Subject: Surround receiver for next season

We sell home audio through electronics chains in North America. Our customers own a stereo and a video recorder and now want cinema sound without a rack of separate boxes. Please design an AV surround stereo receiver: radio, source selection, surround decoding and amplifiers in one mains unit. We plan 60,000 a year.

It joins components that are 430 mm wide, so the width must match. Height may be 165 mm at most, and depth 400 mm over knobs and terminals, without the cord. One person must carry it: 13 kg at most. People put these things down hard, so allow for five times the weight.

We need 80 W into 8 ohms from each front channel, both driven, 50 W for the centre and 10 W shared by two rear speakers. It must play stereo all evening at an eighth of that power in a 35 °C room, without cutting out and without any noise of its own. Cooling openings may be no wider than 4 mm.

The supply is 120 V, 60 Hz, through a two-pin plug without earth, with two switched outlets for other units. The back needs two dozen phono sockets (8.3 mm barrels), antenna terminals, and bare-wire terminals for two front pairs, centre and rear. The front takes a camcorder (three phono sockets) and 6.35 mm headphones.

Some fifty functions must each have their own control on the front, pressed with no more than 2.5 N wherever the finger lands. Volume must also follow the remote control, and the front must always show where it is set, even after a power cut.

A repairer should open the top with one screwdriver and six screws at most, and change a burnt amplifier part without lifting out the electronics.

Factory cost should stay under $170. We assemble ourselves, and buy from die casters, machine shops, moulders, board assemblers, extruders, press shops, painters and component catalogues.

**Design reasoning**

**What 80 watts asks for**

80 W into 8 ohms is 36 V peak and 4.5 A peak (√(2 × 80 × 8) = 36). A transformer with two 39 V windings gives rails of about 54 V (39 × 1.41, less a diode drop). They sag under load, and the difference leaves room for the transistors. At 50 V each channel takes 2 × 50 × 4.5 / π = 143 W, so two take 286 W. Music averages far less, so I choose a 320 VA transformer on an EI 96 core. It weighs 4.6 kg, by far the heaviest piece.

The long evening sizes the heat sink, not full power, which music reaches only for moments. At 10 W per channel the peak current is 1.6 A. The rails supply about 54 W and 44 W of that stays in the transistors. Two channels lose nearly 90 W, which must leave without a fan.

**Where the heat goes**

A heat sink behind the back panel would have good air, but it would be a surface at about 90 °C just where hands feel for sockets. So the sink stands inside, with upright fins, and the case becomes its chimney.

The sink is 217 mm long, 118 mm high and 64 mm deep. Fifteen fins and two end walls give about 0.28 m² of surface. I estimate 0.55 K/W in the case, so 90 W raises it 50 K. Air enters through 3.4 mm slots under every fin gap. It leaves through 132 slots in the cover, each 42 x 3 mm, which open 164 cm² over the sink and to both sides of it. The sink ends 9.5 mm below the cover.

**Transformer beside the sink**

With the transformer behind the sink on the centre line, the depth adds up to 31 mm of front, 217 of sink, 96 of transformer at its narrowest, 14 of sockets, 2 of sheet and 28.5 of knobs and terminals. That is 388.5 mm, which leaves under 12 mm for all air gaps and wires. So the transformer stands to the left of the sink, with the mains board behind it. The main and tuner boards lie to the right, and the sink separates them from the mains parts. The price is a set that is heavier on its left side.

The floor under the mains board is closed and the cover's slots stop short of it. The primary joints lie under an insulating cap, as a two-pin plug demands.

**A steel frame that carries 4.6 kg**

A moulded chassis would save screws, but ABS softens near the temperature of the sink that it would hold. I use a tray of 1.21 mm galvanised steel with 30 mm sides. Screwed front and back plates close its ends.

A flat floor of this sheet is limp. A 100 mm strip has a second moment of only 15 mm⁴. A channel-shaped brace, 42 mm high, runs front to back beside the transformer and has about 20,000 mm⁴.

At 60,000 a year, progressive dies pay for the tray, end plates, brace and cover. They also let the sheet do the work of bought parts, which serves the cost limit. Threads are collars drawn from the sheet, and the seven posts of the main board are bent up from the floor. The mains board keeps four bought standoffs, because bent posts would leave windows under it.

The cover is 0.76 mm steel, painted. Made from the tray's sheet it would weigh about 0.7 kg more, nearly half of the mass margin, and it carries nothing.

**Fifty-one keys without fifty-one springs**

Loose caps with springs would mean over a hundred small pieces to place. Instead the caps hang by thin ABS arms from common rails: seven mouldings, one of them used twice, make all 51 keys. Each cap works its own tactile switch on one upright board.

A key moves 0.45 mm: 0.2 mm of play and 0.25 mm in the switch. It is hardest to press at the edge beside its arms, where the finger's lever is short. A 1 N switch alone would take 3.2 N there on the left and right cursor keys (1 N × 17.8 mm / 5.5 mm), so I use switches of 0.5 N.

The 6.5 mm arms of the sound, preset, tuner and lower cursor keys are 1.5 mm wide and 0.8 thick. At 1.1 mm, like the other arms, they would bring a sound key to 3.0 N at that edge; at 0.8 mm it takes 2.0 N. All caps but the five round ones have two arms. On one, the sound and preset caps would twist under a finger at the side until a corner leg stood on the board. The eyes that fix the rails of these two rows sit between a key's two arms, clear of both, and the corner legs have 0.5 mm to spare.

**A volume setting that can be seen**

An electronic volume control would obey the remote easily, but a knob without end stops shows nothing. I use a four-gang potentiometer with a small motor and slip clutch. The 48 mm knob turns through 300 degrees, whoever moves it, and its coloured pip points to one of 41 dots. Nothing is lost in a power cut.

**The face**

The front panel is one ABS moulding with a 2.5 mm wall, in a flame-retardant grade. An aluminium front would need separate bosses for the boards and keys; the moulding includes them, which again serves cost. Six screws, three above and three below, hold it to the steel frame. The headphone jack and speaker selector sit on a steel bracket behind it, so that plugging in doesn't load the plastic. A smoked acrylic window covers the display, three of the five lamps and the remote sensor.

**Other processes and bought parts**

The sink is a sawn aluminium extrusion, drilled and tapped. Knobs, feet and the display tube's holder are moulded ABS. Rubber pads and foam cushions are die-cut. Transformer, transistors, display tube, switches, potentiometers, sockets, terminals and screws come from catalogues or winders.

**Soldering last, and repair through the floor**

1. The feet and the brace go on the tray, then the main board on its posts.
2. The sink, with its transistors already screwed on, is lowered so that their leads enter the board, and is screwed down.
3. Only then are the leads soldered, through a 128 x 224 mm opening in the floor. Soldered earlier, they would be strained as the sink is tightened. A plate with five screws shuts the opening.
4. Transformer, mains board, tuner board and back panel follow.
5. The front plate and its bracket go on, then the complete front panel, the knobs and the cover.

A repairer uses the same opening to unsolder a transistor; its screw, which faces sideways, must be reached through the open top.

**Check against the brief**

- Width 430 mm: met. The cover's side screws lie in dimples.
- Height: met, 147.5 mm of the 165 allowed.
- Depth: met, 348.5 mm from volume knob to speaker terminals, against 400.
- Mass: met by estimate, 10.5 to 11.5 kg with a limit of 13; to be weighed.
- Put down at five times the weight: to be tested, above all the floor around the transformer's bolts.
- 80 W per front channel: to be tested. Long full-power tones overload the transformer, because the rectifier draws its current in pulses and takes well over 320 VA for 286 W. This stays open: the set needs a larger transformer, within the mass limit, unless the buyer, who is still to be asked, wants 80 W for short periods only.
- Centre 50 W: its stage is the same as the front ones; to be tested.
- Rear 10 W: about 12 W by calculation with the two speakers in series; to be tested.
- An evening at an eighth of the power: about 85 °C from the two channels, and near 90 °C with the regulators, against a cut-out at 100 °C. To be tested. Three channels held at that level would trip it.
- No noise of its own: there is no fan; transformer hum is to be tested.
- Openings up to 4 mm: met, 3.4 mm in the floor and 3 mm in the cover.
- Radio, source selection and surround decoding: not shown. Their boards are drawn without these circuits, which must be designed, and their heat and cost counted, before release.
- Supply, outlets and insulation: provided in part. The mains board still lacks its fuse, its standby supply and the relay that switches the outlets, and the main board its rectifier and smoothing capacitors; these must be added. Safety approval is to be tested.
- Sockets and terminals: met, with 26 phono sockets behind and three in front, 16 speaker and four antenna terminals, and the headphone jack.
- Some fifty direct functions: met, 51 keys and three knobs.
- Key force of 2.5 N anywhere: at most 2.2 N by calculation with switches of exactly 0.5 N, but not shown for their spread; to be measured at every edge. Beside their arms the round keys take the most: 1.1 N for the switch (0.5 N × 8.25 mm / 3.75 mm) and 1.1 N for the arm (0.45 mm × 663 N mm² / 267 mm³). The left and right cursor keys take 1.6 + 0.5 = 2.1 N, and no other key takes more than that. Switches above 0.6 N would exceed the limit, so they must be ordered with that as their maximum, and their spread must be measured too.
- Volume by remote, always shown: the showing is met, as the pip needs no power. For the remote, motor and infrared sensor are drawn, but the circuit that links them is still to be designed.
- Opening: met, five M3 screws where six are allowed. Amplifier parts are unsoldered through the floor. Their screws face sideways above the main board, so access to them is to be tested.
- Factory cost of $170: not costed; suppliers' prices and our assembly time must first be added up. Key strips, drawn threads, bent posts and the one-piece front serve it.

design.py (build123d, millimetres) builds the pieces and their assembly, and ends with product, the parts list, where each made piece names the folder of its shop programs. Its other words: bodies: what moves as one, the first standing still; joins: how the copies of a body hold; joints: a tree, each at 0 in the pose drawn; holds_by: the pair that keeps a setting, or hand, or load; stops: copies that meet at the end of a range; followers: pushed along until they touch; cables: drawn only; order: each copy with the way it comes from, and how far; show: about six seconds of the product at work; limbs: a latch, tab or flap that bends as part of its piece; yearly: how many are made in a year; spec: the ratings, loads, sizes and flows of such a product. Part 1 of 2:

FILE: design.py
"""AV surround receiver: steel chassis and cover, moulded front with 51 keys and three knobs, eight circuit boards."""

import math
from collections import namedtuple
from functools import cache

from build123d import *


# Case. The panel's face is y = 0.
WIDTH, HEIGHT, DEPTH = 430, 147.5, 320
FLOOR_Z = 18
SHEET_T, COVER_T = 1.21, 0.76  # 18 and 22 gauge
BEND_R, COLLAR_H, M3_CLEAR, M4_CLEAR = 1.5, 1.2, 3.6, 4.8
DIMPLE_D, DIMPLE_H = 8, 2.5
TRAY_X = WIDTH / 2 - COVER_T - DIMPLE_H
TRAY_FRONT, TRAY_REAR, TRAY_SIDE_H, TRAY_END_H = 31, DEPTH - COVER_T - SHEET_T, 30, 12
DECK_Z, PLATE_Y, BACK_Y = FLOOR_Z + SHEET_T, TRAY_FRONT - SHEET_T, DEPTH - COVER_T
COVER_HEM_Z, COVER_LIP = 19, 12  # the lip is at the back
COVER_SIDE_SCREWS, COVER_BACK_SCREW = [(54, 38), (296, 38)], (-30, 140)
VENTS = dict(x_spacing=48, y_spacing=6.5, x_count=4, y_count=33)
VENT_L, VENT_W = 42, 3
END_SCREWS = [(x, FLOOR_Z + 7) for x in (-160, -100, 10, 190)]
HATCH, HATCH_SIZE = (64, 178), (128, 224)  # the devices on the heat sink are soldered and serviced through it
BOTTOM_PLATE = [(-5, 148, 47, 313), (-5, 188, 75, 238)]  # x0, x1, y0, y1: shuts the hatch and the posts' windows, and clears the feet
HATCH_SCREWS = [(x, y) for x in (10, 126) for y in (56, 300)] + [(176, 150)]
BRACE_X, BRACE_H, BRACE_W, BRACE_GAP = -70, 42, 14, 24
BRACE_SCREW_X, BRACE_SCREW_Y, BRACE_SCREW_Z = BRACE_X - 8, (70, 175, 280), 46
BOARD_T, BOARD_Z, STANDOFF_D = 1.6, 32, 4.2
POST_W, POST_LEG, POST_TIP, CHASSIS_POST = 8, 6, 4.5, (140, 292)  # leg and tip count from the screw; this one post grounds the case
MAIN_POSTS = {(30, 58): 0, (112, 58): 0, (176, 88): 0, (120, 184): 90, (176, 215): 0, (30, 292): 180, CHASSIS_POST: 0}  # place: turn
STANDOFFS = [(x, y) for x in (-198, -100) for y in (222, 292)]  # carry the power board over a closed floor
FEET = [(s * x, y) for s in (-1, 1) for x, y in ((177.5, 45), (184, 272))]
FOOT_D, FOOT_RIM_D, FOOT_RIM_Z, FOOT_NECK_D, PAD_D, PAD_T = 54, 57, 15, 32, 36, 2

# Front panel. Places are (x, z); depths count back from the face.
WALL, DRAFT, PANEL_DEPTH, PANEL_Z = 2.5, 1, 28, 15.5
CREASE_Z, CHIN_ANGLE, RECESS, BEVEL = 32, 14, 2, 50
RECESSES = [((-7, 97.75), 257, 66.5), ((-7, 39.75), 320, 23.5)]
WINDOW, WINDOW_SIZE, WINDOW_T = (-7, 102.5), (255, 56), 3
DISPLAY, DISPLAY_SIZE, SENSOR = (-27, 107.5), (143, 30), (-119, 97)
LAMPS = [(59.5, 116), (59.5, 105), (59.5, 94), (131.5, 77), (-67.5, 34.5)]
VOLUME, BALANCE, SELECTOR, PHONES = (168, 103.5), (195.5, 65), (-189.5, 66.5), (-189.5, 43)
INPUTS = [(179.5 + i * 15.5, 41.5) for i in (-1, 0, 1)]
VOLUME_D, VOLUME_H, BALANCE_D, SELECTOR_D, POINTER_R = 48, 20, 10, 16, 16
SWEEP, SCALE_R, SCALE_DOTS, SELECTOR_STOPS = 300, 27.5, 41, (-60, -30, 0, 30)  # all speakers off, A, B, and A in series with B
SHAFT_D, SHAFT_FLAT, BUSH_D, HUB_D = 6, 4.5, 9, 8.3  # 6 mm flatted shafts in M9 x 0.75 bushes
VOLUME_HUB, SMALL_HUB, HUB_BORE = 4, -6, 7  # hub mouths before the face, and the length of their seats
TAB_X, TAB_Y, TAB_END, SHELF_Z = (-120, 0, 120), 40, 46, 139
BOSS_D, PILOT_D, BOARD_Y = 6, 2.1, 18
INPUT_BOSSES = [(157.5, 55), (203, 53), (157.5, 28.5), (203, 28.5)]
BRACKET_Y, BRACKET_W, BRACKET_Z = 13, 24, (33, 81)
BRACKET_SCREWS = [(PHONES[0], BRACKET_Z[0] - 7), (PHONES[0], BRACKET_Z[1] + 7)]
PHONES_BUSH, SELECTOR_LUGS = BRACKET_Y + SHEET_T + 0.5, [(5, 0), (0, -5), (-5, 0), (0, 5)]
TUBE_SIZE, TUBE_T, TUBE_LEADS, LEAD_PITCH, HOLDER_T, CUSHION_T, HOLDER_PEG_X = (156, 34), 8, 44, 2.54, 2, 3, 72

# Keys hang by thin arms from a rail; the rail's eyes slip over the panel's bosses.
KEY_PROUD, KEY_GAP, KEY_WALL, ROUND_KEY_D = 1, 1, 1.3, 5.5
ARM_Y, ARM_W, ARM_T, RAIL_W, RAIL_T, EYE_D = 7, 2.6, 1.1, 3, 4.5, 9.2
SHORT_ARM, ROUND_ARM, LONG_ARM = 6.5, 7.5, 11
SLIM_ARM_W, SLIM_ARM_T = 1.5, 0.8  # of the short arms
SWITCH_H, PLUNGER_D, SWITCH_TRAVEL = 5, 3.5, 0.25  # 6 x 6 tactile switch
KEY_PLAY, OVERTRAVEL = 0.2, 0.5  # from stem to plunger at rest, from legs to board when pressed
STEM_L, LEG_W, LEG_L, KEY_DRAFT = 2.6, 1.9, 2.5, 0.6
KEY_STROKE = KEY_PLAY + SWITCH_TRAVEL
CURSOR, CURSOR_SIZE, MODE_KEY = (94.5, 109.5), (36, 22), (15, -23.5)

TRANSFORMER, TRANSFORMER_HOLES = (-140, 125), [(x, y) for x in (-41, 41) for y in (-40, 40)]
TRANSFORMER_BOLTS, TRANSFORMER_FOOT = [(TRANSFORMER[0] + x, TRANSFORMER[1] + y) for x, y in TRANSFORMER_HOLES], 1.6
LUG_Y, LUG_Z, LOW_LUGS, HIGH_LUGS, PIN_PITCH = 45, 78, (-28, -21, -14, -7, 0), (14, 21, 28), 3.96
SINK_Y, SINK_H, SINK_W, SINK_BASE, FIN_PITCH, FIN_GAPS, FIN_ROOT = 178, 118, 64, 6, 13, 16, 3
GAP_Y = [SINK_Y + (i - (FIN_GAPS - 1) / 2) * FIN_PITCH for i in range(FIN_GAPS)]
SINK_END = FIN_GAPS * FIN_PITCH / 2 + FIN_ROOT / 2
SINK_SCREWS = [(x, SINK_Y + s * SINK_END) for x in (-12, 6 - SINK_W) for s in (-1, 1)]
CHANNEL_Y, REGULATOR_Y, REAR_AMP_Y, THERMISTOR_Y = GAP_Y[6::4], GAP_Y[:2], GAP_Y[3], GAP_Y[12]
OUTPUT_Y = [y + s * FIN_PITCH for y in CHANNEL_Y for s in (-1, 1)]
CHIN_Z, LEAD_X, INSULATOR_SIZE, INSULATOR_T = 38, 5, (18, 22), 0.08  # all packages end at one height, from which their leads reach the board
Package = namedtuple("Package", "width height thick tab hole leads pitch")  # tab: under the screw; hole: down from the top
TO_3P, TO_126 = Package(15.6, 20, 4.8, 4.8, 5, 3, 5.45), Package(7.8, 11, 3, 3, 4, 3, 2.28)
TO_220F, TO_220F_11 = Package(10, 15.5, 4.6, 3, 3.5, 3, 2.54), Package(20, 19.5, 4.6, 3, 3.5, 6, 3.4)  # one row of the 11 leads
RING_LUG = Package(7.2, 16, 3.6, 0.8, 4, 2, 2.54)
ON_SINK = {TO_3P: OUTPUT_Y, TO_126: CHANNEL_Y, TO_220F: REGULATOR_Y, TO_220F_11: [REAR_AMP_Y], RING_LUG: [THERMISTOR_Y]}
JACK_PITCH, JACK_RISE, JACK_BODY = 14, 7, 14
AUDIO_JACKS = [(165, 2), (128, 3), (84, 3), (40, 3)]  # x and columns of each block
VIDEO_JACKS, SPEAKER_X, SPEAKER_Z, ANTENNA, TERMINAL_PITCH = (63, 93), (-99.5, -168.5), 116.5, (180, 102.5), 12
OUTLETS, OUTLET_BODY, CORD, GROUND_POST, WASHER_T = (-137.5, 57), 18, (-186, 50), (158, 102), 0.4
CORD_HOLE, CORD_FLATS = 11.1, 9.9  # the double-D hole of a strain-relief bushing
TUNER_X, SOCKET_Y, SOCKET_H, SOCKET_PINS = ANTENNA[0] + TERMINAL_PITCH - 1, (120, 240), 8.5, 10

UP = (Align.CENTER, Align.CENTER, Align.MIN)
DOWN = (Align.CENTER, Align.CENTER, Align.MAX)
X, Y, Z = Vector(1, 0, 0), Vector(0, 1, 0), Vector(0, 0, 1)


def front(at=(0, 0), depth=0):
    """A place on the front, with its z toward the user."""
    return Pos(at[0], depth, at[1]) * Rot(90, 0, 0)


def back(at=(0, 0), y=TRAY_REAR):
    """A place inside the back panel, with its z pointing out."""
    return Location(Plane((at[0], y, at[1]), -X, Y))


def facing(way, points):
    return [Location(Plane(p, z_dir=way)) for p in points]


def behind(depth):
    return Plane.XY.offset(-depth)


def dial(centre, radius, angle):
    """The point at so many degrees clockwise from twelve o'clock."""
    return centre[0] + radius * math.sin(math.radians(angle)), centre[1] + radius * math.cos(math.radians(angle))


# ---- Key strips

Key = namedtuple("Key", "at w h arm round", defaults=[False])  # at: its switch, with y toward the rail
Strip = namedtuple("Strip", "places keys rails eyes")  # rails: from (x, y) to (x, y)


def key_row(count, pitch, height, arm, middle=(0, 0), turn=0):
    return [Key(Pos(*middle) * Pos((i - (count - 1) / 2) * pitch) * Rot(0, 0, turn), pitch - KEY_GAP, height, arm) for i in range(count)]


def round_key(x, y=0, turn=0):
    return Key(Pos(x, y) * Rot(0, 0, turn), ROUND_KEY_D, ROUND_KEY_D, ROUND_ARM, True)


def swing(key):
    """From the switch to the middle of the arms, which the cap turns about."""
    return (key.h + key.arm) / 2


def arms(key):
    """Places, width and thickness. Arms come in pairs, as a cap would twist on one when pressed off centre; only the small round caps have one."""
    pair = [s * (key.w / 2 - ARM_W * 0.75) for s in (-1, 1)]
    if key.arm == LONG_ARM:
        return pair, ARM_W, ARM_T
    return ([0], ARM_W, ARM_T) if key.round else (pair, SLIM_ARM_W, SLIM_ARM_T)


def on_rail(key):
    return (key.at * Pos(0, key.h / 2 + key.arm + RAIL_W / 2)).position


def rail(key, start, end):
    return (start, on_rail(key).Y), (end, on_rail(key).Y)


def straight_strip(places, keys, eyes, off_rail=0):
    left = min([k.at.position.X - k.w / 2 for k in keys] + [x - EYE_D / 2 for x in eyes])
    right = max(k.at.position.X + k.w / 2 for k in keys)
    return Strip(places, keys, [rail(keys[0], left + 1, right - 1)], [(x, on_rail(keys[0]).Y + off_rail) for x in eyes])


def cursor_strip():
    w, h = CURSOR_SIZE  # the seams between the four keys are straight
    (up,), (down,) = (key_row(1, w / 2, (h - KEY_GAP) / 2, arm, (0, s * (h + KEY_GAP) / 4), turn) for s, arm, turn in ((1, LONG_ARM, 0), (-1, SHORT_ARM, 180)))
    (left,), (right,) = (key_row(1, (w + 2 * KEY_GAP) / 4, h, LONG_ARM, (s * (3 * w + 2 * KEY_GAP) / 8, 0)) for s in (-1, 1))
    mode = round_key(*MODE_KEY, -90)
    side = on_rail(mode).X
    top, low = rail(up, -side, side), rail(down, -side, down.w / 2 - 1)
    return Strip([front(CURSOR)], [up, down, right, left, mode], [top, low, (top[0], low[0]), (top[1], (side, MODE_KEY[1] - 0.5))], [*top, low[0], (side, -14)])


STRIPS = {
    "Sound keys": straight_strip([front((-7, 69.5))], key_row(17, 15, 7.5, SHORT_ARM), (-105, -60, 0, 60, 105), 2),
    "Preset keys": straight_strip([front((-97.5, 45))], key_row(10, 13.5, 7, SHORT_ARM), (-47.25, 6.75, 47.25), 2.5),
    "Tuner keys": straight_strip([front((-97.5, 33))], key_row(5, 17.5, 7.5, SHORT_ARM, (-24, 0), 180) + key_row(1, 23, 7.5, SHORT_ARM, (56, 0), 180), (-73.5, 32), 4),
    "Source keys": straight_strip([front((63.5, 39))], key_row(8, 22, 20, LONG_ARM), (-55, 11, 55), -1),
    "Cursor keys": cursor_strip(),
    "Key pair": straight_strip([front((-152.5, 77)) * Rot(0, 0, 90), front((131.5, 77)) * Rot(0, 0, -90)], [round_key(-9), round_key(9)], (-5, 5), 3.4),
    "Power key": straight_strip([front((SELECTOR[0], 120))], key_row(1, 23.5, 12, LONG_ARM, turn=180), (-6, 6), -3.4),
}


def on_face(place):
    return round(place.position.X, 2), round(place.position.Z, 2)


KEYS = [(f"{name}-{n}", place, key) for name, strip in STRIPS.items() for n, place in enumerate(strip.places, 1) for key in strip.keys]
SWITCHES = [on_face(place * key.at) for _, place, key in KEYS]
KEY_BOSSES = [on_face(place * Pos(*eye)) for s in STRIPS.values() for place in s.places for eye in s.eyes]


def cap_outline(key, grow=0):
    return Face(Wire.make_circle(key.w / 2 + grow)) if key.round else Face.make_rect(key.w + 2 * grow, key.h + 2 * grow)


@cache
def key_cap(key):
    """A hollow cap about its switch, with its arms."""
    tip, (arm_x, arm_w, arm_t) = BOARD_Y - SWITCH_H - KEY_PLAY, arms(key)
    with BuildPart() as cap:
        if key.round:
            with Locations((0, 0, -ARM_Y)):
                Cone(key.w / 2, key.w / 2 - 0.15, ARM_Y + KEY_PROUD, align=UP)
        else:
            extrude(behind(ARM_Y) * cap_outline(key), ARM_Y + KEY_PROUD, taper=DRAFT)
        chamfer(cap.edges().group_by(Axis.Z)[-1], 0.3)
        with BuildSketch(behind(ARM_Y)):
            add(cap_outline(key))
            add(cap_outline(key, -KEY_WALL), mode=Mode.SUBTRACT)
            with Locations([(x, swing(key)) for x in arm_x]):
                Rectangle(arm_w, key.arm + 1)
        extrude(amount=-arm_t, taper=KEY_DRAFT)
        if key.round:  # runs on as a tube, which works the switch
            with Locations((0, 0, -tip)):
                Cone(2.3, 2.4, tip - ARM_Y, align=UP)
                Cone(1.25, 1.1, tip - 0.6, align=UP, mode=Mode.SUBTRACT)
        else:
            with BuildSketch(behind(ARM_Y)):
                add(cap_outline(key, -KEY_WALL))
            extrude(amount=ARM_Y - 0.6, taper=DRAFT, mode=Mode.SUBTRACT)
            with BuildSketch(behind(0.5)):  # the stem that works the switch
                Rectangle(1.4, STEM_L)
                Rectangle(3.2, 1.3)
            extrude(amount=0.5 - tip, taper=KEY_DRAFT)
            for y in ((LEG_L - key.h) / 2, (key.h - LEG_L) / 2):  # corner legs land on the board when the cap is struck off centre
                with BuildSketch(behind(ARM_Y)):
                    with Locations((0, y)), GridLocations(key.w - LEG_W, 0, 2, 1):
                        Rectangle(LEG_W, LEG_L)
                    add(cap_outline(key, -KEY_WALL), mode=Mode.SUBTRACT)
                extrude(amount=ARM_Y - BOARD_Y + KEY_STROKE * (1 - y / swing(key)) + OVERTRAVEL, taper=KEY_DRAFT)
    return cap.part


def make_keys(name):
    strip = STRIPS[name]
    with BuildPart() as keys:
        with BuildSketch(behind(ARM_Y)):
            for (x0, y0), (x1, y1) in strip.rails:
                with Locations(((x0 + x1) / 2, (y0 + y1) / 2)):
                    Rectangle(abs(x1 - x0) + RAIL_W, abs(y1 - y0) + RAIL_W)
        extrude(amount=-RAIL_T, taper=DRAFT)
        with Locations([(x, y, -ARM_Y) for x, y in strip.eyes]):
            Cone(EYE_D / 2 - 0.1, EYE_D / 2 + 0.05, BOARD_Y - ARM_Y, align=DOWN)
        with BuildSketch(behind(BOARD_Y)):  # the outer eyes are slotted
            for x, y in strip.eyes:
                with Locations((x, y)):
                    SlotOverall(BOSS_D + 1.1, BOSS_D + 0.35) if abs(x) > 40 else Circle(BOSS_D / 2 + 0.18)
        extrude(amount=BOARD_Y - ARM_Y, taper=KEY_DRAFT, mode=Mode.SUBTRACT)
        add([key.at * key_cap(key._replace(at=None)) for key in strip.keys])
    return keys.part


# ---- Mouldings; their z is the pull of the mould


def panel_body(inset=0):
    """The solid front panel, or with a wall's inset the room inside it."""
    chin = Plane((0, CREASE_Z, 0), X, Y.rotate(Axis.X, 90 + CHIN_ANGLE))
    with BuildPart() as body:
        with BuildSketch(behind(PANEL_DEPTH)):
            with Locations((0, (HEIGHT + PANEL_Z) / 2)):
                RectangleRounded(WIDTH - 2 * inset, HEIGHT - PANEL_Z - 2 * inset, max(BEND_R + COVER_T - inset, 1))
        extrude(amount=PANEL_DEPTH - inset, taper=DRAFT)
        split(bisect_by=chin.offset(-inset), keep=Keep.BOTTOM)
        flare = RECESS * math.tan(math.radians(BEVEL)) + inset / 2
        with BuildSketch(behind(inset)):
            for at, w, h in RECESSES:
                with Locations(at):
                    RectangleRounded(w + 2 * flare, h + 2 * flare, flare + 1.5)
        extrude(amount=-RECESS, taper=BEVEL, mode=Mode.SUBTRACT)
        with Locations((*VOLUME, -inset)):
            Cone(VOLUME_D / 2 + 0.5 + inset, VOLUME_D / 2 + 0.7 + inset, RECESS, align=DOWN, mode=Mode.SUBTRACT)
    return body.part


def make_front_panel():
    bosses, thick, ledge = KEY_BOSSES + INPUT_BOSSES, RECESS + WALL + 1, COVER_T + 0.1
    with BuildPart() as stands:  # bosses, with fins that the key strips sit on
        with Locations([(*p, -BOARD_Y) for p in bosses]):
            Cone(BOSS_D / 2 - 0.2, BOSS_D / 2 - 0.03, BOARD_Y - WALL, align=UP)
        with BuildSketch(behind(WALL)):
            with Locations(KEY_BOSSES):
                Rectangle(EYE_D, 1.4)
        extrude(amount=WALL - ARM_Y, taper=DRAFT)
        add(panel_body(WALL), mode=Mode.INTERSECT)
    with BuildPart() as panel:
        add(panel_body())
        add(panel_body(WALL), mode=Mode.SUBTRACT)
        add(stands.part)
        with Locations([(*p, -BOARD_Y) for p in bosses]):
            Cone(PILOT_D / 2, PILOT_D / 2 - 0.13, BOARD_Y - RECESS - WALL, align=UP, mode=Mode.SUBTRACT)
        with BuildSketch(behind(PANEL_DEPTH)):  # ledges under the cover's edge
            with Locations((0, HEIGHT - ledge - 0.75)):
                Rectangle(WIDTH - 12, 1.5)
            with Locations([(s * (WIDTH / 2 - ledge - 0.75), (HEIGHT + PANEL_Z) / 2) for s in (-1, 1)]):
                Rectangle(1.5, HEIGHT - PANEL_Z - 12)
        extrude(amount=-3, taper=DRAFT)
        with BuildSketch(behind(WALL)):  # channels that rest on the inner plate
            with Locations([(x, SHELF_Z - 0.3) for x in TAB_X]):
                Rectangle(15, 6.8, align=(Align.CENTER, Align.MIN))
                with Locations((0, 2.2)):
                    Rectangle(11, 6, align=(Align.CENTER, Align.MIN), mode=Mode.SUBTRACT)
        extrude(amount=WALL - TAB_END, taper=0.55)
        with BuildSketch(behind(PANEL_DEPTH)):  # tongues under the tray
            with Locations([(x, (PANEL_Z + FLOOR_Z) / 2) for x in TAB_X]):
                Rectangle(20, WALL)
        extrude(amount=PANEL_DEPTH - TAB_END, taper=0.55)
        add(tab_pins(), mode=Mode.SUBTRACT)
        with BuildSketch():
            add([front().inverse() * place * key.at * cap_outline(key, KEY_GAP / 2 + 0.1) for _, place, key in KEYS])
            with Locations(DISPLAY):
                RectangleRounded(*DISPLAY_SIZE, 2)
            with Locations(SENSOR):
                RectangleRounded(10, 9, 1)
            for points, d in ((LAMPS, 3.8), (INPUTS, 10.5), ([VOLUME], BUSH_D + 0.4), ([BALANCE], BALANCE_D + 1.2),
                              ([SELECTOR], SELECTOR_D + 1.2), ([PHONES], BUSH_D + 0.8), ([dial(VOLUME, 8, 90)], 2.6)):
                with Locations(points):
                    Circle(d / 2)
        extrude(amount=-thick, taper=DRAFT, mode=Mode.SUBTRACT)
        pair = STRIPS["Key pair"]
        with Locations([on_face(place * k.at) for place in pair.places for k in pair.keys]):
            Cone(3.2, 4.2, 1, align=DOWN, mode=Mode.SUBTRACT)
        with Locations(PHONES):
            Cone(4.8, 6, 1, align=DOWN, mode=Mode.SUBTRACT)
        with BuildSketch():  # field of the input jacks, and the marks that the knobs are read by
            with Locations(INPUTS[1]):
                RectangleRounded(46, 13.5, 1.5)
            with Locations([dial(VOLUME, SCALE_R, SWEEP * (i / (SCALE_DOTS - 1) - 0.5)) for i in range(SCALE_DOTS)]):
                Circle(0.6)
            with Locations([dial(SELECTOR, SELECTOR_D / 2 + 2.5, a) for a in SELECTOR_STOPS] + [dial(BALANCE, BALANCE_D / 2 + 2.5, 0)]):
                Circle(0.6)
        extrude(amount=-0.4, mode=Mode.SUBTRACT)
    return panel.part


def tab_pins():
    """The screw holes of the panel's lower and upper tabs, run out both ways."""
    return [Solid.make_cylinder(M3_CLEAR / 2, 60, Plane((x, z, -TAB_Y), z_dir=way)) for z, way in ((FLOOR_Z + 1, -Y), (SHELF_Z - 1, Y)) for x in TAB_X]


def make_window():
    with BuildPart() as window:
        with BuildSketch(behind(RECESS)):
            RectangleRounded(*WINDOW_SIZE, 2)
        extrude(amount=WINDOW_T, taper=DRAFT)
        chamfer(window.edges().group_by(Axis.Z)[-1], 1.2)
        with Locations((CURSOR[0] - WINDOW[0], CURSOR[1] - WINDOW[1], WINDOW_T - RECESS)) as pad:
            with Locations(MODE_KEY):
                Cone(3.3, 3.4, WINDOW_T, align=DOWN, mode=Mode.SUBTRACT)
                Cone(3.3, 6, 1.2, align=DOWN, mode=Mode.SUBTRACT)
        with BuildSketch(*pad.locations):
            RectangleRounded(CURSOR_SIZE[0] + 2.4, CURSOR_SIZE[1] + 2.4, 1.5)
        extrude(amount=-WINDOW_T, taper=10, mode=Mode.SUBTRACT)
    return window.part


def flatted(d=SHAFT_D):
    """The section of a control's shaft."""
    Circle(d / 2)
    with Locations((0, SHAFT_D / 2 - SHAFT_FLAT + (SHAFT_D - d) / 2)):
        Rectangle(d, d, align=(Align.CENTER, Align.MAX), mode=Mode.SUBTRACT)

def hub_room(mouth, end):
    """A knob's flatted bore, cored beyond the shaft's end. Three slits leave two fingers, which the ring spring shuts on the shaft."""
    with BuildPart() as room:
        with BuildSketch(Plane.XY.offset(mouth)):
            flatted(SHAFT_D - 0.09)
        extrude(amount=HUB_BORE)
        with BuildSketch(Plane.XY.offset(mouth)):
            Rectangle(HUB_D + 1, 1.2)
            Rectangle(1.2, HUB_D / 2 + 0.5, align=(Align.CENTER, Align.MIN))
        extrude(amount=4.4, taper=DRAFT)
        with Locations((0, 0.7, mouth + HUB_BORE)):
            Cone(1.9, 1.8, end - mouth - HUB_BORE, align=UP)
    return room.part

def make_volume_knob():
    r, h = VOLUME_D / 2, VOLUME_H
    with BuildPart() as knob:
        with BuildSketch(Plane.XZ) as section:
            Polygon((0, h), (0, h - 2), (r - 5.3, h - 2), (r - 4.6, 1.8), (r - 2.1, 1), (r - 2, -1), (r, -1), (r - 0.1, 2.5), (r - 2.5, 3.5), (r - 3.3, h), align=None)
            fillet(section.vertices().filter_by(lambda v: v.X > r - 4 and v.Y > 2), 1.2)
        revolve(axis=Axis.Z)
        with Locations((0, 0, VOLUME_HUB)):
            Cone(HUB_D / 2 - 0.05, HUB_D / 2 + 0.1, h - 2 - VOLUME_HUB, align=UP)
        with BuildSketch(Plane.XY.offset(h - 2)):  # ribs
            with PolarLocations(r / 2 - 0.5, 4):
                Rectangle(r - 8, 1.3)
        extrude(amount=-6, taper=DRAFT)
        add(hub_room(VOLUME_HUB, h - 2), mode=Mode.SUBTRACT)
        with Locations((*dial((0, 0), POINTER_R, -SWEEP / 2), h)):
            Cylinder(1.55, 2, align=DOWN, mode=Mode.SUBTRACT)
    return knob.part


def make_bar_knob(d):
    with BuildPart() as knob:
        with Locations((0, 0, -1.5)):
            Cone(d / 2, d / 2 - 0.3, 15, align=UP)
        with BuildSketch(Plane.XZ) as scoops:  # leave a bar to grip
            Polygon((1.4, 7.8), (d, 7.8), (d, 14), (1.1, 14), align=None)
            fillet(scoops.vertices().sort_by_distance((0, 0, 0))[0], 1.2)
            mirror(about=Plane.YZ)
        extrude(amount=d, both=True, mode=Mode.SUBTRACT)
        with BuildSketch(Plane.XY.offset(13.5)):  # the index, at one end of the bar
            with Locations((0, d / 4)):
                SlotOverall(d / 2 - 2, 0.8, rotation=90)
        extrude(amount=-0.4, taper=5, mode=Mode.SUBTRACT)
        if d > HUB_D + 6:
            with Locations((0, 0, -1.5)):
                Cone(d / 2 - 1.7, d / 2 - 1.85, 7.5, align=UP, mode=Mode.SUBTRACT)
        with Locations((0, 0, SMALL_HUB)):
            Cone(HUB_D / 2 - 0.05, HUB_D / 2 + 0.08, 13, align=UP)
        add(hub_room(SMALL_HUB, 6), mode=Mode.SUBTRACT)
    return knob.part


def make_pointer():
    """The coloured pip that marks the volume knob."""
    with BuildPart() as pointer:
        Cylinder(1.5, 2, align=UP)
        Cylinder(2.2, 1.5, align=DOWN)
    return pointer.part


def make_foot():
    r, neck = FOOT_D / 2, FOOT_NECK_D / 2
    with BuildPart() as foot:
        with BuildSketch(Plane.XZ):
            Polygon((4.2, PAD_T), (r - 0.7, PAD_T), (r - 0.2, PAD_T + 0.5), (r, FOOT_RIM_Z - 1.5), (FOOT_RIM_D / 2, FOOT_RIM_Z - 1.5), (FOOT_RIM_D / 2, FOOT_RIM_Z),
                    (r - 2, FOOT_RIM_Z), (r - 2.2, PAD_T + 2), (neck + 0.25, PAD_T + 2), (neck, FLOOR_Z), (neck - 1.5, FLOOR_Z), (neck - 1.75, PAD_T + 2),
                    (6.2, PAD_T + 2), (5.9, FLOOR_Z), (M3_CLEAR / 2, FLOOR_Z), (M3_CLEAR / 2, FOOT_RIM_Z), (3.9, FOOT_RIM_Z), align=None)
        revolve(axis=Axis.Z)
        with BuildSketch(Plane.XY.offset(PAD_T + 2)):  # ribs
            with PolarLocations((r + 4) / 2, 6):
                Rectangle(r - 6.6, 1.4)
        extrude(amount=9, taper=DRAFT)
    return foot.part


def make_tube_holder():
    """Cradle of the display tube."""
    w, h = TUBE_SIZE
    with BuildPart() as holder:
        with BuildSketch():
            RectangleRounded(w + 5, h, 1)
            with GridLocations(62, 0, 2, 1):
                RectangleRounded(56, h - 14, 3, mode=Mode.SUBTRACT)
        extrude(amount=HOLDER_T)
        with BuildSketch(Plane.XY.offset(HOLDER_T)):
            with GridLocations(w + 2.6, 0, 2, 1):
                Rectangle(1.8, h - 4)
        extrude(amount=CUSHION_T + 4, taper=DRAFT)
        with GridLocations(2 * HOLDER_PEG_X, 0, 2, 1):
            Cylinder(1.55, 2.5, align=DOWN)
    return holder.part


# ---- Die-cut pieces


def make_foot_pad():
    with BuildPart() as pad:
        Cylinder(PAD_D / 2, PAD_T, align=UP)
        Cylinder(PAD_D / 2 - 7, PAD_T, align=UP, mode=Mode.SUBTRACT)
    return pad.part


def make_cushion():
    with BuildPart() as cushion:
        with BuildSketch():
            RectangleRounded(12, 24, 1)
        extrude(amount=CUSHION_T)
    return cushion.part


# ---- Sheet metal


def flange(t, corner, out, up, width, height, tip_r=2):
    """A square bend and its leg. corner: the middle of the line where the two outer faces would meet."""
    r, plane = BEND_R + t, Plane(corner, out, out.cross(up))
    with BuildPart() as leg:
        with BuildSketch(plane):
            with Locations((-r, r)):
                Circle(r)
                Circle(BEND_R, mode=Mode.SUBTRACT)
            Rectangle(r, r, align=(Align.MAX, Align.MIN), mode=Mode.INTERSECT)
            with Locations((0, r)):
                Rectangle(t, height - r, align=(Align.MAX, Align.MIN))
        extrude(amount=width / 2, both=True)
        if tip_r:
            fillet(leg.edges().group_by(Axis((0, 0, 0), up))[-1].sort_by(SortBy.LENGTH)[:2], tip_r)
    return leg.part


def parted_flange(t, y, z, out, up, left, right, height, gap_x=BRACE_X):
    """A flange along x in two lengths, with a gap between them."""
    return [flange(t, ((a + b) / 2, y, z), out, up, b - a, height) for a, b in ((left, gap_x - BRACE_GAP / 2), (gap_x + BRACE_GAP / 2, right))]


def collars(t, way, points):
    """Collars tapped M3, drawn through the sheet from its face at these points; their thread is as long as a nut's."""
    with Locations(facing(way, points)):
        Cylinder(1.5 + t / 2, t + COLLAR_H, align=UP)
        Cylinder(1.5, t + COLLAR_H, align=UP, mode=Mode.SUBTRACT)


def span(x0, x1, y0, y1, r=0, mode=Mode.ADD):
    with Locations(((x0 + x1) / 2, (y0 + y1) / 2)):
        RectangleRounded(x1 - x0, y1 - y0, r, mode=mode) if r else Rectangle(x1 - x0, y1 - y0, mode=mode)


def holes(points, d=M3_CLEAR):
    with Locations(points):
        Circle(d / 2, mode=Mode.SUBTRACT)


def make_tray():
    t, r, posts = SHEET_T, BEND_R + SHEET_T, [Pos(*at) * Rot(0, 0, turn) for at, turn in MAIN_POSTS.items()]
    with BuildPart() as tray:
        with BuildSketch(Plane.XY.offset(FLOOR_Z)):
            span(r - TRAY_X, TRAY_X - r, TRAY_FRONT + r, TRAY_REAR - r)
            with Locations(HATCH):
                RectangleRounded(*HATCH_SIZE, 8, mode=Mode.SUBTRACT)
            with Locations([(-(SINK_W + SINK_BASE) / 2, y) for y in GAP_Y]), GridLocations(0, 5.3, 1, 2):  # air for the fins
                SlotOverall(SINK_W - 12, 3.4, mode=Mode.SUBTRACT)
            with Locations(posts):  # the window that a post of the main board is cut from
                span(-POST_W / 2 - 1.6, POST_W / 2 + 1.6, -POST_LEG - r - 2, 17.5, 0.7, Mode.SUBTRACT)
                span(-POST_W / 2, POST_W / 2, -POST_LEG - r - 3, -POST_LEG - r)
            holes(STANDOFFS, STANDOFF_D)
            holes(SINK_SCREWS + [(BRACE_SCREW_X, y) for y in BRACE_SCREW_Y])
            holes(TRANSFORMER_BOLTS, M4_CLEAR)
        extrude(amount=t)
        add([flange(t, (s * TRAY_X, (TRAY_FRONT + TRAY_REAR) / 2, FLOOR_Z), X * s, Z, TRAY_REAR - TRAY_FRONT - 2 * r, TRAY_SIDE_H) for s in (-1, 1)])
        add(parted_flange(t, TRAY_FRONT, FLOOR_Z, -Y, Z, -170, 200, TRAY_END_H) + parted_flange(t, TRAY_REAR, FLOOR_Z, Y, Z, -200, 200, TRAY_END_H))
        with Locations(posts):
            add(flange(t, (0, -POST_LEG, FLOOR_Z), Y, Z, POST_W, BOARD_Z - FLOOR_Z - r, 0))
            add(flange(t, (0, -POST_LEG - t, BOARD_Z), Z, Y, POST_W, t + POST_LEG + POST_TIP))
        collars(t, -Z, [(*p, BOARD_Z) for p in MAIN_POSTS])
        collars(t, Z, [(*p, FLOOR_Z) for p in FEET + HATCH_SCREWS + [(x, TAB_Y) for x in TAB_X]])
        collars(t, Y, [(x, TRAY_FRONT, z) for x, z in END_SCREWS])
        collars(t, -Y, [(x, TRAY_REAR, z) for x, z in END_SCREWS])
        for s in (-1, 1):
            collars(t, X * -s, [(s * TRAY_X, *p) for p in COVER_SIDE_SCREWS])
    return tray.part


def make_bottom_plate():
    with BuildPart() as plate:
        with BuildSketch() as outline:
            for limits in BOTTOM_PLATE:
                span(*limits)
            fillet(outline.vertices(), 4)
            with Locations(HATCH), GridLocations(VENTS["x_spacing"], 12, 2, 17):
                SlotOverall(VENT_L, VENT_W, mode=Mode.SUBTRACT)
            holes(HATCH_SCREWS)
        extrude(amount=SHEET_T)
    return plate.part


def make_front_plate():
    t, r, low = SHEET_T, BEND_R + SHEET_T, FLOOR_Z + TRAY_SIDE_H + 2
    with BuildPart() as plate:
        with BuildSketch(front(depth=TRAY_FRONT)):
            span(r - TRAY_X, TRAY_X - r, FLOOR_Z + 0.5, SHELF_Z - r)
            for opening in ((-201, -178, 34, 80), (0, 125, 50, 100), (148, 200, 78, 122), (160, 200, 40, 70)):  # controls and cables
                span(*opening, 3, Mode.SUBTRACT)
            holes(END_SCREWS + [(BRACE_SCREW_X, BRACE_SCREW_Z)])
        extrude(amount=t)
        add(parted_flange(t, PLATE_Y, SHELF_Z, Z, Y, 6 - TRAY_X, TRAY_X - 6, TAB_END - PLATE_Y))
        add([flange(t, (s * TRAY_X, PLATE_Y, (low + SHELF_Z - 6) / 2), X * s, Y, SHELF_Z - 6 - low, 12) for s in (-1, 1)])
        collars(t, -Z, [(x, TAB_Y, SHELF_Z) for x in TAB_X])
        collars(t, Y, [(x, PLATE_Y, z) for x, z in BRACKET_SCREWS])
    return plate.part


def make_control_bracket():
    """Carries the speaker selector and the headphone jack."""
    t, r, x, (low, high) = SHEET_T, BEND_R + SHEET_T, PHONES[0], BRACKET_Z
    with BuildPart() as bracket:
        with BuildSketch(front(depth=BRACKET_Y + t)):
            span(x - BRACKET_W / 2 - 1, x + BRACKET_W / 2 + 1, low + r, high - r)
            holes([PHONES, SELECTOR], BUSH_D + 0.2)
            holes([dial(SELECTOR, 8, 90)], 2.6)
        extrude(amount=t)
        for z, s in ((low, -1), (high, 1)):
            add(flange(t, (x, BRACKET_Y, z), Z * s, Y, BRACKET_W - 4, PLATE_Y - BRACKET_Y - r, 0))
            add(flange(t, (x, PLATE_Y, z - s * t), Y, Z * s, BRACKET_W - 4, 12.5))
        with Locations([front(p, PLATE_Y) for p in BRACKET_SCREWS]):
            Cylinder(M3_CLEAR / 2, t, align=UP, mode=Mode.SUBTRACT)
    return bracket.part


def make_brace():
    t, r, top = SHEET_T, BEND_R + SHEET_T, DECK_Z + BRACE_H
    with BuildPart() as brace:
        with BuildSketch(Plane.YZ.offset(BRACE_X - t)):
            span(TRAY_FRONT + r, TRAY_REAR - r, DECK_Z + r, top - r)
        extrude(amount=t)
        for z, way in ((DECK_Z, -Z), (top, Z)):
            add(flange(t, (BRACE_X, (TRAY_FRONT + TRAY_REAR) / 2, z), way, -X, TRAY_REAR - TRAY_FRONT - 32, BRACE_W))
        for y, way in ((TRAY_FRONT, -Y), (TRAY_REAR, Y)):
            add(flange(t, (BRACE_X, y, BRACE_SCREW_Z), way, -X, 16, BRACE_W))
            collars(t, -way, [(BRACE_SCREW_X, y, BRACE_SCREW_Z)])
        collars(t, Z, [(BRACE_SCREW_X, y, DECK_Z) for y in BRACE_SCREW_Y])
    return brace.part


def jack_grid(columns, rows):
    """The middles of a block's jacks, from the middle of its foot."""
    return [((i - (columns - 1) / 2) * JACK_PITCH, JACK_RISE + j * JACK_PITCH) for i in range(columns) for j in range(rows)]


JACK_BLOCKS = [(x, BOARD_Z + BOARD_T, columns, 2) for x, columns in AUDIO_JACKS] + [(*VIDEO_JACKS, 4, 1)]
TERMINAL_EAR, OUTLET_EAR = 2 * TERMINAL_PITCH + 5, 23
BLOCK_SCREWS = ([(x, z + rows * JACK_PITCH + 3) for x, z, _, rows in JACK_BLOCKS]
                + [(x + s * TERMINAL_EAR, SPEAKER_Z) for x in SPEAKER_X for s in (-1, 1)]
                + [(ANTENNA[0], ANTENNA[1] + s * TERMINAL_EAR) for s in (-1, 1)]
                + [(OUTLETS[0] + s * OUTLET_EAR, OUTLETS[1]) for s in (-1, 1)])


def double_d(d, flats):
    with BuildSketch() as shape:
        Circle(d / 2)
        Rectangle(d + 1, flats, mode=Mode.INTERSECT)
    return shape.sketch


def make_back_panel():
    t, r, half, top = SHEET_T, BEND_R + SHEET_T, WIDTH / 2 - COVER_T - 0.3, HEIGHT - COVER_T
    with BuildPart() as panel:
        with BuildSketch(front(depth=BACK_Y)):
            span(r - half, half - r, FLOOR_Z, top - r)
            holes([(x + u, z + v) for x, z, columns, rows in JACK_BLOCKS for u, v in jack_grid(columns, rows)], 10.5)
            holes(END_SCREWS + BLOCK_SCREWS + [(BRACE_SCREW_X, BRACE_SCREW_Z)])
            add(Pos(*CORD) * double_d(CORD_HOLE, CORD_FLATS), mode=Mode.SUBTRACT)
            for at, w, h in [((x, SPEAKER_Z), 4 * TERMINAL_PITCH, 2 * TERMINAL_PITCH) for x in SPEAKER_X] + [(ANTENNA, TERMINAL_PITCH, 4 * TERMINAL_PITCH), (OUTLETS, 36, 24)]:
                with Locations(at):
                    RectangleRounded(w + 1, h + 1, 1, mode=Mode.SUBTRACT)
        extrude(amount=t)
        add(parted_flange(t, BACK_Y, top, Z, -Y, 6 - half, half - 6, 10))
        add([flange(t, (s * half, BACK_Y, (FLOOR_Z + top) / 2), X * s, -Y, top - FLOOR_Z - 12, 10) for s in (-1, 1)])
        collars(t, -Y, [(x, BACK_Y, z) for x, z in (COVER_BACK_SCREW, GROUND_POST)])
    return panel.part


def make_cover():
    t, r, start = COVER_T, BEND_R + COVER_T, PANEL_DEPTH + 0.2
    sides = [at for s in (-1, 1) for at in facing(X * -s, [(s * WIDTH / 2, *p) for p in COVER_SIDE_SCREWS])]
    with BuildPart() as cover:
        with BuildSketch(Plane.XY.offset(HEIGHT - t)):
            span(r - WIDTH / 2, WIDTH / 2 - r, start, DEPTH - r)
            with Locations((0, SINK_Y)), GridLocations(**VENTS):
                SlotOverall(VENT_L, VENT_W, mode=Mode.SUBTRACT)
        extrude(amount=t)
        add([flange(t, (s * WIDTH / 2, (start + DEPTH - r) / 2, HEIGHT), X * s, -Z, DEPTH - r - start, HEIGHT - COVER_HEM_Z) for s in (-1, 1)])
        add(parted_flange(t, DEPTH, HEIGHT, Y, -Z, 5 - WIDTH / 2, WIDTH / 2 - 5, COVER_LIP, 0))
        with Locations(sides):
            with Locations((0, 0, t)):
                Cone(DIMPLE_D / 2 + DIMPLE_H, DIMPLE_D / 2, DIMPLE_H, align=UP)
            Cone(DIMPLE_D / 2 + DIMPLE_H, DIMPLE_D / 2, DIMPLE_H, align=UP, mode=Mode.SUBTRACT)
            Cylinder(2, t + DIMPLE_H, align=UP, mode=Mode.SUBTRACT)
        with Locations(back(COVER_BACK_SCREW, BACK_Y)):
            Cylinder(M3_CLEAR / 2, t, align=UP, mode=Mode.SUBTRACT)
    return cover.part


# ---- Heat sink


def sink_section():
    with BuildSketch() as section:
        span(-SINK_BASE, 0, -SINK_END - 3, SINK_END + 3)
        with Locations((-SINK_W / 2, 0)), GridLocations(0, 2 * SINK_END, 1, 2):
            Rectangle(SINK_W, 6)
        with Locations((-SINK_BASE, 0)), GridLocations(0, FIN_PITCH, 1, FIN_GAPS - 1):
            Polygon((0, -FIN_ROOT / 2), (0, FIN_ROOT / 2), (SINK_BASE - SINK_W, 1), (SINK_BASE - SINK_W, -1), align=None)
        fillet(section.vertices().group_by(Axis.X)[1], 2)
        fillet(section.vertices().group_by(Axis.X)[0], 0.8)
    return section.sketch


def screw_z(package):
    return CHIN_Z + package.height - package.hole


DEVICE_HOLES = [(0, y - SINK_Y, screw_z(package) - DECK_Z) for package, ys in ON_SINK.items() for y in ys]
SINK_TAP, SINK_DRILL = 8.5, 10.5


def make_heat_sink():
    with BuildPart() as sink:
        extrude(sink_section(), SINK_H)
        with Locations(facing(X, DEVICE_HOLES)):
            Hole(1.5, SINK_BASE + 1)
        with Locations([(x, y - SINK_Y) for x, y in SINK_SCREWS]):
            Cylinder(1.5, SINK_TAP, align=UP, mode=Mode.SUBTRACT)
            Cylinder(1.25, SINK_DRILL, align=UP, mode=Mode.SUBTRACT)
    return sink.part



Board = namedtuple("Board", "place spans holes hole_d")  # spans: x0, x1, y0, y1
UPRIGHT, BOARD_REAR, TUNER_Z = front(depth=BOARD_Y + BOARD_T), TRAY_REAR - 1.5, BOARD_Z + BOARD_T + SOCKET_H
HOLDER_PEGS = [(DISPLAY[0] + s * HOLDER_PEG_X, DISPLAY[1]) for s in (-1, 1)]
VOLUME_AXIS = 12.5  # above its board
BOARDS = {
    "Main board": Board(Pos(0, 0, BOARD_Z), [(1.5, 206, 48, BOARD_REAR)], list(MAIN_POSTS), M3_CLEAR),
    "Power board": Board(Pos(0, 0, BOARD_Z), [(-204, -94, 216, 298)], STANDOFFS, 3.4),
    "Display board": Board(UPRIGHT, [(-176, 151, 20.5, 137.5), (-203, -176, 92, 137.5)], KEY_BOSSES + HOLDER_PEGS, 3.4),
    "Input board": Board(UPRIGHT, [(152, 208, 23.5, 80)], INPUT_BOSSES, 3.4),
    "Volume board": Board(Pos(VOLUME[0], RECESS + WALL, VOLUME[1] - VOLUME_AXIS - BOARD_T), [(-15, 29, 2, 62)], [], 0),
    "Tuner board": Board(Location(Plane((TUNER_X + BOARD_T, 0, 0), -Y, -X)), [(-BOARD_REAR, -100, TUNER_Z + 0.4, 138)], [], 0),
    "Video board": Board(Pos(VIDEO_JACKS[0], 0, VIDEO_JACKS[1] - BOARD_T), [(-34, 34, 262, BOARD_REAR)], [], 0),
    "Speaker board": Board(Pos(0, 0, SPEAKER_Z - TERMINAL_PITCH - 5 - BOARD_T), [(-202, -72, 258, BOARD_REAR)], [], 0),
}
PLUGS = {  # board, place on it, side (1: the top)
    "mains": ("Power board", (-181, 284), 1), "outlets": ("Power board", (-140, 284), 1), "primary": ("Power board", (-140, 226), 1),
    "standby out": ("Power board", (-101, 257), 1), "standby in": ("Main board", (46, 57), 1),
    "high winding": ("Main board", (96, 57), 1), "low windings": ("Main board", (70, 57), 1),
    "display out": ("Main board", (150, 55), 1), "display in": ("Display board", (25, 78), -1),
    "volume out": ("Main board", (168, 120), 1), "volume in": ("Volume board", (23.5, 43), 1),
    "inputs out": ("Main board", (192, 57), 1), "inputs in": ("Input board", (177, 55), -1),
    "video out": ("Main board", (104, 232), 1), "video in": ("Video board", (0, 268), 1),
    "speakers out": ("Main board", (92, 291), 1), "speakers in": ("Speaker board", (-80, 283), 1),
    "selector": ("Speaker board", (-194, 282), 1), "phones": ("Speaker board", (-194, 295), 1),
}


def make_board(name):
    with BuildPart() as board:
        with BuildSketch() as outline:
            for limits in BOARDS[name].spans:
                span(*limits)
            fillet(outline.vertices(), 1.5)
            if BOARDS[name].holes:
                holes(BOARDS[name].holes, BOARDS[name].hole_d)
        extrude(amount=BOARD_T)
    return board.part


# ---- Bought parts: their outsides, without the pins that pass through a board


def make_screw(d, length):
    """Pan head, cross recess."""
    head, high = {2.6: (4.9, 2.1), 2.9: (5.5, 2.4), 3: (5.6, 2.4), 4: (8, 3.1)}[d]
    with BuildPart() as screw:
        Cylinder(head / 2, high, align=UP)
        fillet(screw.edges().sort_by(Axis.Z)[-1], high / 2)
        Cylinder(d / 2, length, align=DOWN)
        with Locations((0, 0, high)):
            Box(d, d / 5, high / 2, align=DOWN, mode=Mode.SUBTRACT)
            Box(d / 5, d, high / 2, align=DOWN, mode=Mode.SUBTRACT)
    return screw.part


def make_nut(d, flats, height):
    with BuildPart() as nut:
        with BuildSketch():
            RegularPolygon(flats / 2, 6, major_radius=False)
            Circle(d / 2, mode=Mode.SUBTRACT)
        extrude(amount=height)
    return nut.part


def make_lock_nut():
    with BuildPart() as nut:
        add(make_nut(4, 7, 3.2))
        Cylinder(3.3, 5, align=UP)  # holds the nylon ring
        Hole(2)
    return nut.part


def make_standoff():
    """Self-clinching, tapped M3; its head lies flush in the sheet."""
    with BuildPart() as standoff:
        Cylinder(STANDOFF_D / 2, BOARD_Z - FLOOR_Z, align=UP)
        Hole(1.5)
    return standoff.part

def make_toothed_washer():
    """Bites through the back panel's paint, so that the ground post reaches the chassis."""
    with BuildPart() as washer:
        Cylinder(3, WASHER_T, align=DOWN)
        Cylinder(1.6, WASHER_T, align=DOWN, mode=Mode.SUBTRACT)
        with PolarLocations(3, 6):
            Box(1.2, 1, WASHER_T, align=DOWN, mode=Mode.SUBTRACT)
    return washer.part

def make_ring_spring():
    """Drawn free: on the slit hub it is sprung open, and closes the hub on the shaft."""
    with BuildPart() as ring:
        Cylinder(HUB_D / 2 + 0.4, 3.5, align=UP)
        Cylinder(HUB_D / 2 - 0.2, 3.5, align=UP, mode=Mode.SUBTRACT)
        Box(0.8, HUB_D, 3.5, align=(Align.CENTER, Align.MIN, Align.MIN), mode=Mode.SUBTRACT)
    return ring.part


def make_switch():
    with BuildPart() as switch:
        Box(6, 6, 3.5, align=UP)
        with GridLocations(6.3, 4.5, 2, 2):
            Box(0.6, 0.7, 2, align=UP)
        with Locations((0, 0, 2.5 - SWITCH_TRAVEL)):
            Cylinder(1.9, 2, align=UP, mode=Mode.SUBTRACT)
    return switch.part


def make_plunger():
    with BuildPart() as plunger:
        with Locations((0, 0, 2.5)):
            Cylinder(PLUNGER_D / 2, SWITCH_H - 2.5, align=UP)
    return plunger.part


def make_lamp():
    """A 3 mm LED on its spacer."""
    with BuildPart() as lamp:
        Cylinder(1.45, BOARD_Y - RECESS - 0.2, align=UP)
        fillet(lamp.edges().sort_by(Axis.Z)[-1], 1.2)
        Cylinder(2.2, 11, align=UP)
    return lamp.part


def make_remote_sensor():
    """An infrared receiver in its holder."""
    with BuildPart() as sensor:
        Box(11, 10, BOARD_Y - RECESS - WALL - 0.5, align=UP)
        with Locations(sensor.faces().sort_by(Axis.Z)[-1]):
            Cylinder(2.2, 1.5, align=UP)
    return sensor.part


def make_display_tube():
    rise = HOLDER_T + CUSHION_T
    with BuildPart() as tube:
        with Locations((0, 0, rise)):
            Box(*TUBE_SIZE, TUBE_T, align=UP)
        with Locations((0, TUBE_SIZE[1] / 2, 0)), GridLocations(LEAD_PITCH, 0, TUBE_LEADS, 1):
            with Locations((0, 2.5, 0)):
                Box(0.6, 0.3, rise + 2.3, align=UP)
            with Locations((0, 1.25, rise + 2)):
                Box(0.6, 2.5, 0.3, align=UP)
    return tube.part


def bush(length):
    """A control's threaded bush, with the lug that keeps it from turning."""
    Cylinder(BUSH_D / 2, length, align=UP)
    Cylinder(SHAFT_D / 2 + 0.05, length, align=UP, mode=Mode.SUBTRACT)
    with Locations((8, 0)):
        Cylinder(1.1, 1.8, align=UP)


def make_shaft(depth, mouth, start=0):
    """From a control at this depth to the end of its knob's seat."""
    with BuildPart() as shaft:
        with Locations((0, 0, start)):
            Cylinder(SHAFT_D / 2, depth + mouth - 0.5 - start, align=UP)
        with BuildSketch(Plane.XY.offset(depth + mouth - 0.5)):
            flatted()
        extrude(amount=HUB_BORE + 0.5)
        chamfer(shaft.edges().group_by(Axis.Z)[-1], 0.4)
    return shaft.part


def make_volume_control():
    with BuildPart() as control:
        Box(21, 21, 34, align=DOWN)  # four gangs and the gearbox
        with Locations((0, 0, -34)):
            Cylinder(10, 16, align=DOWN)  # motor
        with Locations((0, 1 - VOLUME_AXIS, -13)), GridLocations(5, 0, 3, 1):
            with Locations([(0, 0, dz) for dz in (-7.5, -2.5, 2.5, 7.5)]):
                Box(0.8, 2, 0.4)
        with Locations((0, 1.5 - VOLUME_AXIS, -30)), GridLocations(12, 0, 2, 1):
            Box(0.8, 3, 0.4)
        bush(7)
    return control.part


def make_balance_control():
    with BuildPart() as control:
        Box(12, 14, 9, align=UP)
        with Locations((0, -8.5)), GridLocations(2.5, 2.5, 3, 2):
            Box(0.8, 3, 1, align=UP)
        with Locations((0, 0, 4)):
            Cylinder(SHAFT_D / 2 + 0.05, 5, align=UP, mode=Mode.SUBTRACT)
    return control.part


def make_selector():
    with BuildPart() as selector:
        Cylinder(10.5, 12, align=DOWN)
        with Locations([(*p, -12) for p in SELECTOR_LUGS]):
            Box(0.5, 2, 6, align=DOWN)
        bush(6)
    return selector.part


def make_phone_jack():
    """For a 6.35 mm three-pole plug; its bush is threaded to the tip."""
    with BuildPart() as jack:
        Box(16, 15, 26, align=DOWN)
        with Locations((0, 0, -26)), GridLocations(5, 0, 3, 1):
            Box(0.5, 2, 6, align=DOWN)
        Cylinder(BUSH_D / 2, PHONES_BUSH, align=UP)
        with Locations((0, 0, -18)):
            Cylinder(3.2, 40, align=UP, mode=Mode.SUBTRACT)
    return jack.part


def barrels(length):
    """Phono (RCA) sockets: 8.3 mm barrel, 3.2 mm pin."""
    Cylinder(4.15, length, align=UP)
    with Locations((0, 0, length)):
        Cylinder(3, 1, align=DOWN, mode=Mode.SUBTRACT)
        Cylinder(1.65, 15, align=DOWN, mode=Mode.SUBTRACT)


def make_pin_jack():
    with BuildPart() as jack:
        Box(10, 10, 10, align=UP)
        barrels(BOARD_Y + 7)
    return jack.part


def pilots(points):
    with Locations(points):
        Cylinder(1.15, 10, align=DOWN, mode=Mode.SUBTRACT)


def make_jack_block(columns, rows):
    with BuildPart() as block:
        Box(columns * JACK_PITCH - 1, rows * JACK_PITCH + 7, JACK_BODY, align=(Align.CENTER, Align.MIN, Align.MAX))
        with Locations(jack_grid(columns, rows)):
            barrels(9)
        pilots([(0, rows * JACK_PITCH + 3)])
    return block.part


def make_terminals(rows):
    """Push terminals for bare wire, four to a row."""
    with BuildPart() as block:
        Box(2 * TERMINAL_EAR + 8, rows * TERMINAL_PITCH + 10, 12, align=DOWN)
        Box(4 * TERMINAL_PITCH, rows * TERMINAL_PITCH, 8, align=UP)
        with Locations((0, 0, 8)), GridLocations(TERMINAL_PITCH, TERMINAL_PITCH, 4, rows):
            with Locations((0, -2.5)):
                Box(9, 4, 2.5, align=UP)
            with Locations((0, 2.5)):
                Cylinder(1.6, 8, align=DOWN, mode=Mode.SUBTRACT)
        pilots([(-TERMINAL_EAR, 0), (TERMINAL_EAR, 0)])
    return block.part


def make_outlets():
    """Two NEMA 1-15 outlets: blades 12.7 apart."""
    with BuildPart() as block:
        Box(2 * OUTLET_EAR + 8, 28, OUTLET_BODY, align=DOWN)
        Box(36, 24, 3, align=UP)
        with Locations((0, 0, -OUTLET_BODY)), GridLocations(19, 0, 2, 1):
            Box(0.8, 4, 5, align=DOWN)
        for y, wide in ((6.35, 8.5), (-6.35, 7)):
            with Locations((0, y, 3)), GridLocations(19, 0, 2, 1):
                Box(wide, 2, 19.5, align=DOWN, mode=Mode.SUBTRACT)
        pilots([(-OUTLET_EAR, 0), (OUTLET_EAR, 0)])
    return block.part


def make_cord_bushing():
    """Its flats keep it, and the cord that it grips, from turning in the back panel."""
    neck = CORD_HOLE / 2 - 0.05
    with BuildPart() as bushing:
        with BuildSketch(Plane.XZ):
            Polygon((2.3, -6), (5, -6), (6, -0.6), (6, 0), (neck, 0), (neck, SHEET_T), (7.5, SHEET_T), (7, 6), (2.3, 6), align=None)
        revolve(axis=Axis.Z)
        with Locations((0, 0, SHEET_T)), GridLocations(0, CORD_FLATS - 0.1 + 2, 1, 2):
            Box(CORD_HOLE, 2, 8, align=DOWN, mode=Mode.SUBTRACT)
    return bushing.part


def make_mains_plug():
    """NEMA 1-15, polarised."""
    with BuildPart() as plug:
        Box(24, 22, 14, align=UP)
        fillet(plug.edges(), 2)
        for y, wide in ((6.35, 7.9), (-6.35, 6.35)):
            with Locations((20, y, 7)):
                Box(16, 1.5, wide)
    return plug.part


def make_ground_post():
    with BuildPart() as post:
        Cylinder(4, 9, align=UP)
        chamfer(post.edges().sort_by(Axis.Z)[-1], 0.6)
        Cylinder(1.5, 8, align=DOWN)
    return post.part


def make_transformer():
    with BuildPart() as transformer:
        with Locations((0, 0, 40)):
            Box(62, 108, 60)  # windings
        fillet(transformer.edges().filter_by(Axis.X), 8)
        Box(96, 60, 80, align=UP)  # EI 96 core
        Box(96, 96, TRANSFORMER_FOOT, align=UP)
        with Locations(TRANSFORMER_HOLES):
            Cylinder(2.5, TRANSFORMER_FOOT, align=UP, mode=Mode.SUBTRACT)
        with Locations([(x, -LUG_Y, LUG_Z) for x in LOW_LUGS + HIGH_LUGS]):
            Box(3, 0.6, 9, align=DOWN)
        with Locations((0, LUG_Y, LUG_Z)):  # an insulating cap over the primary's joints, from which its two leads come
            Box(32, 10, 12, align=DOWN)
    return transformer.part
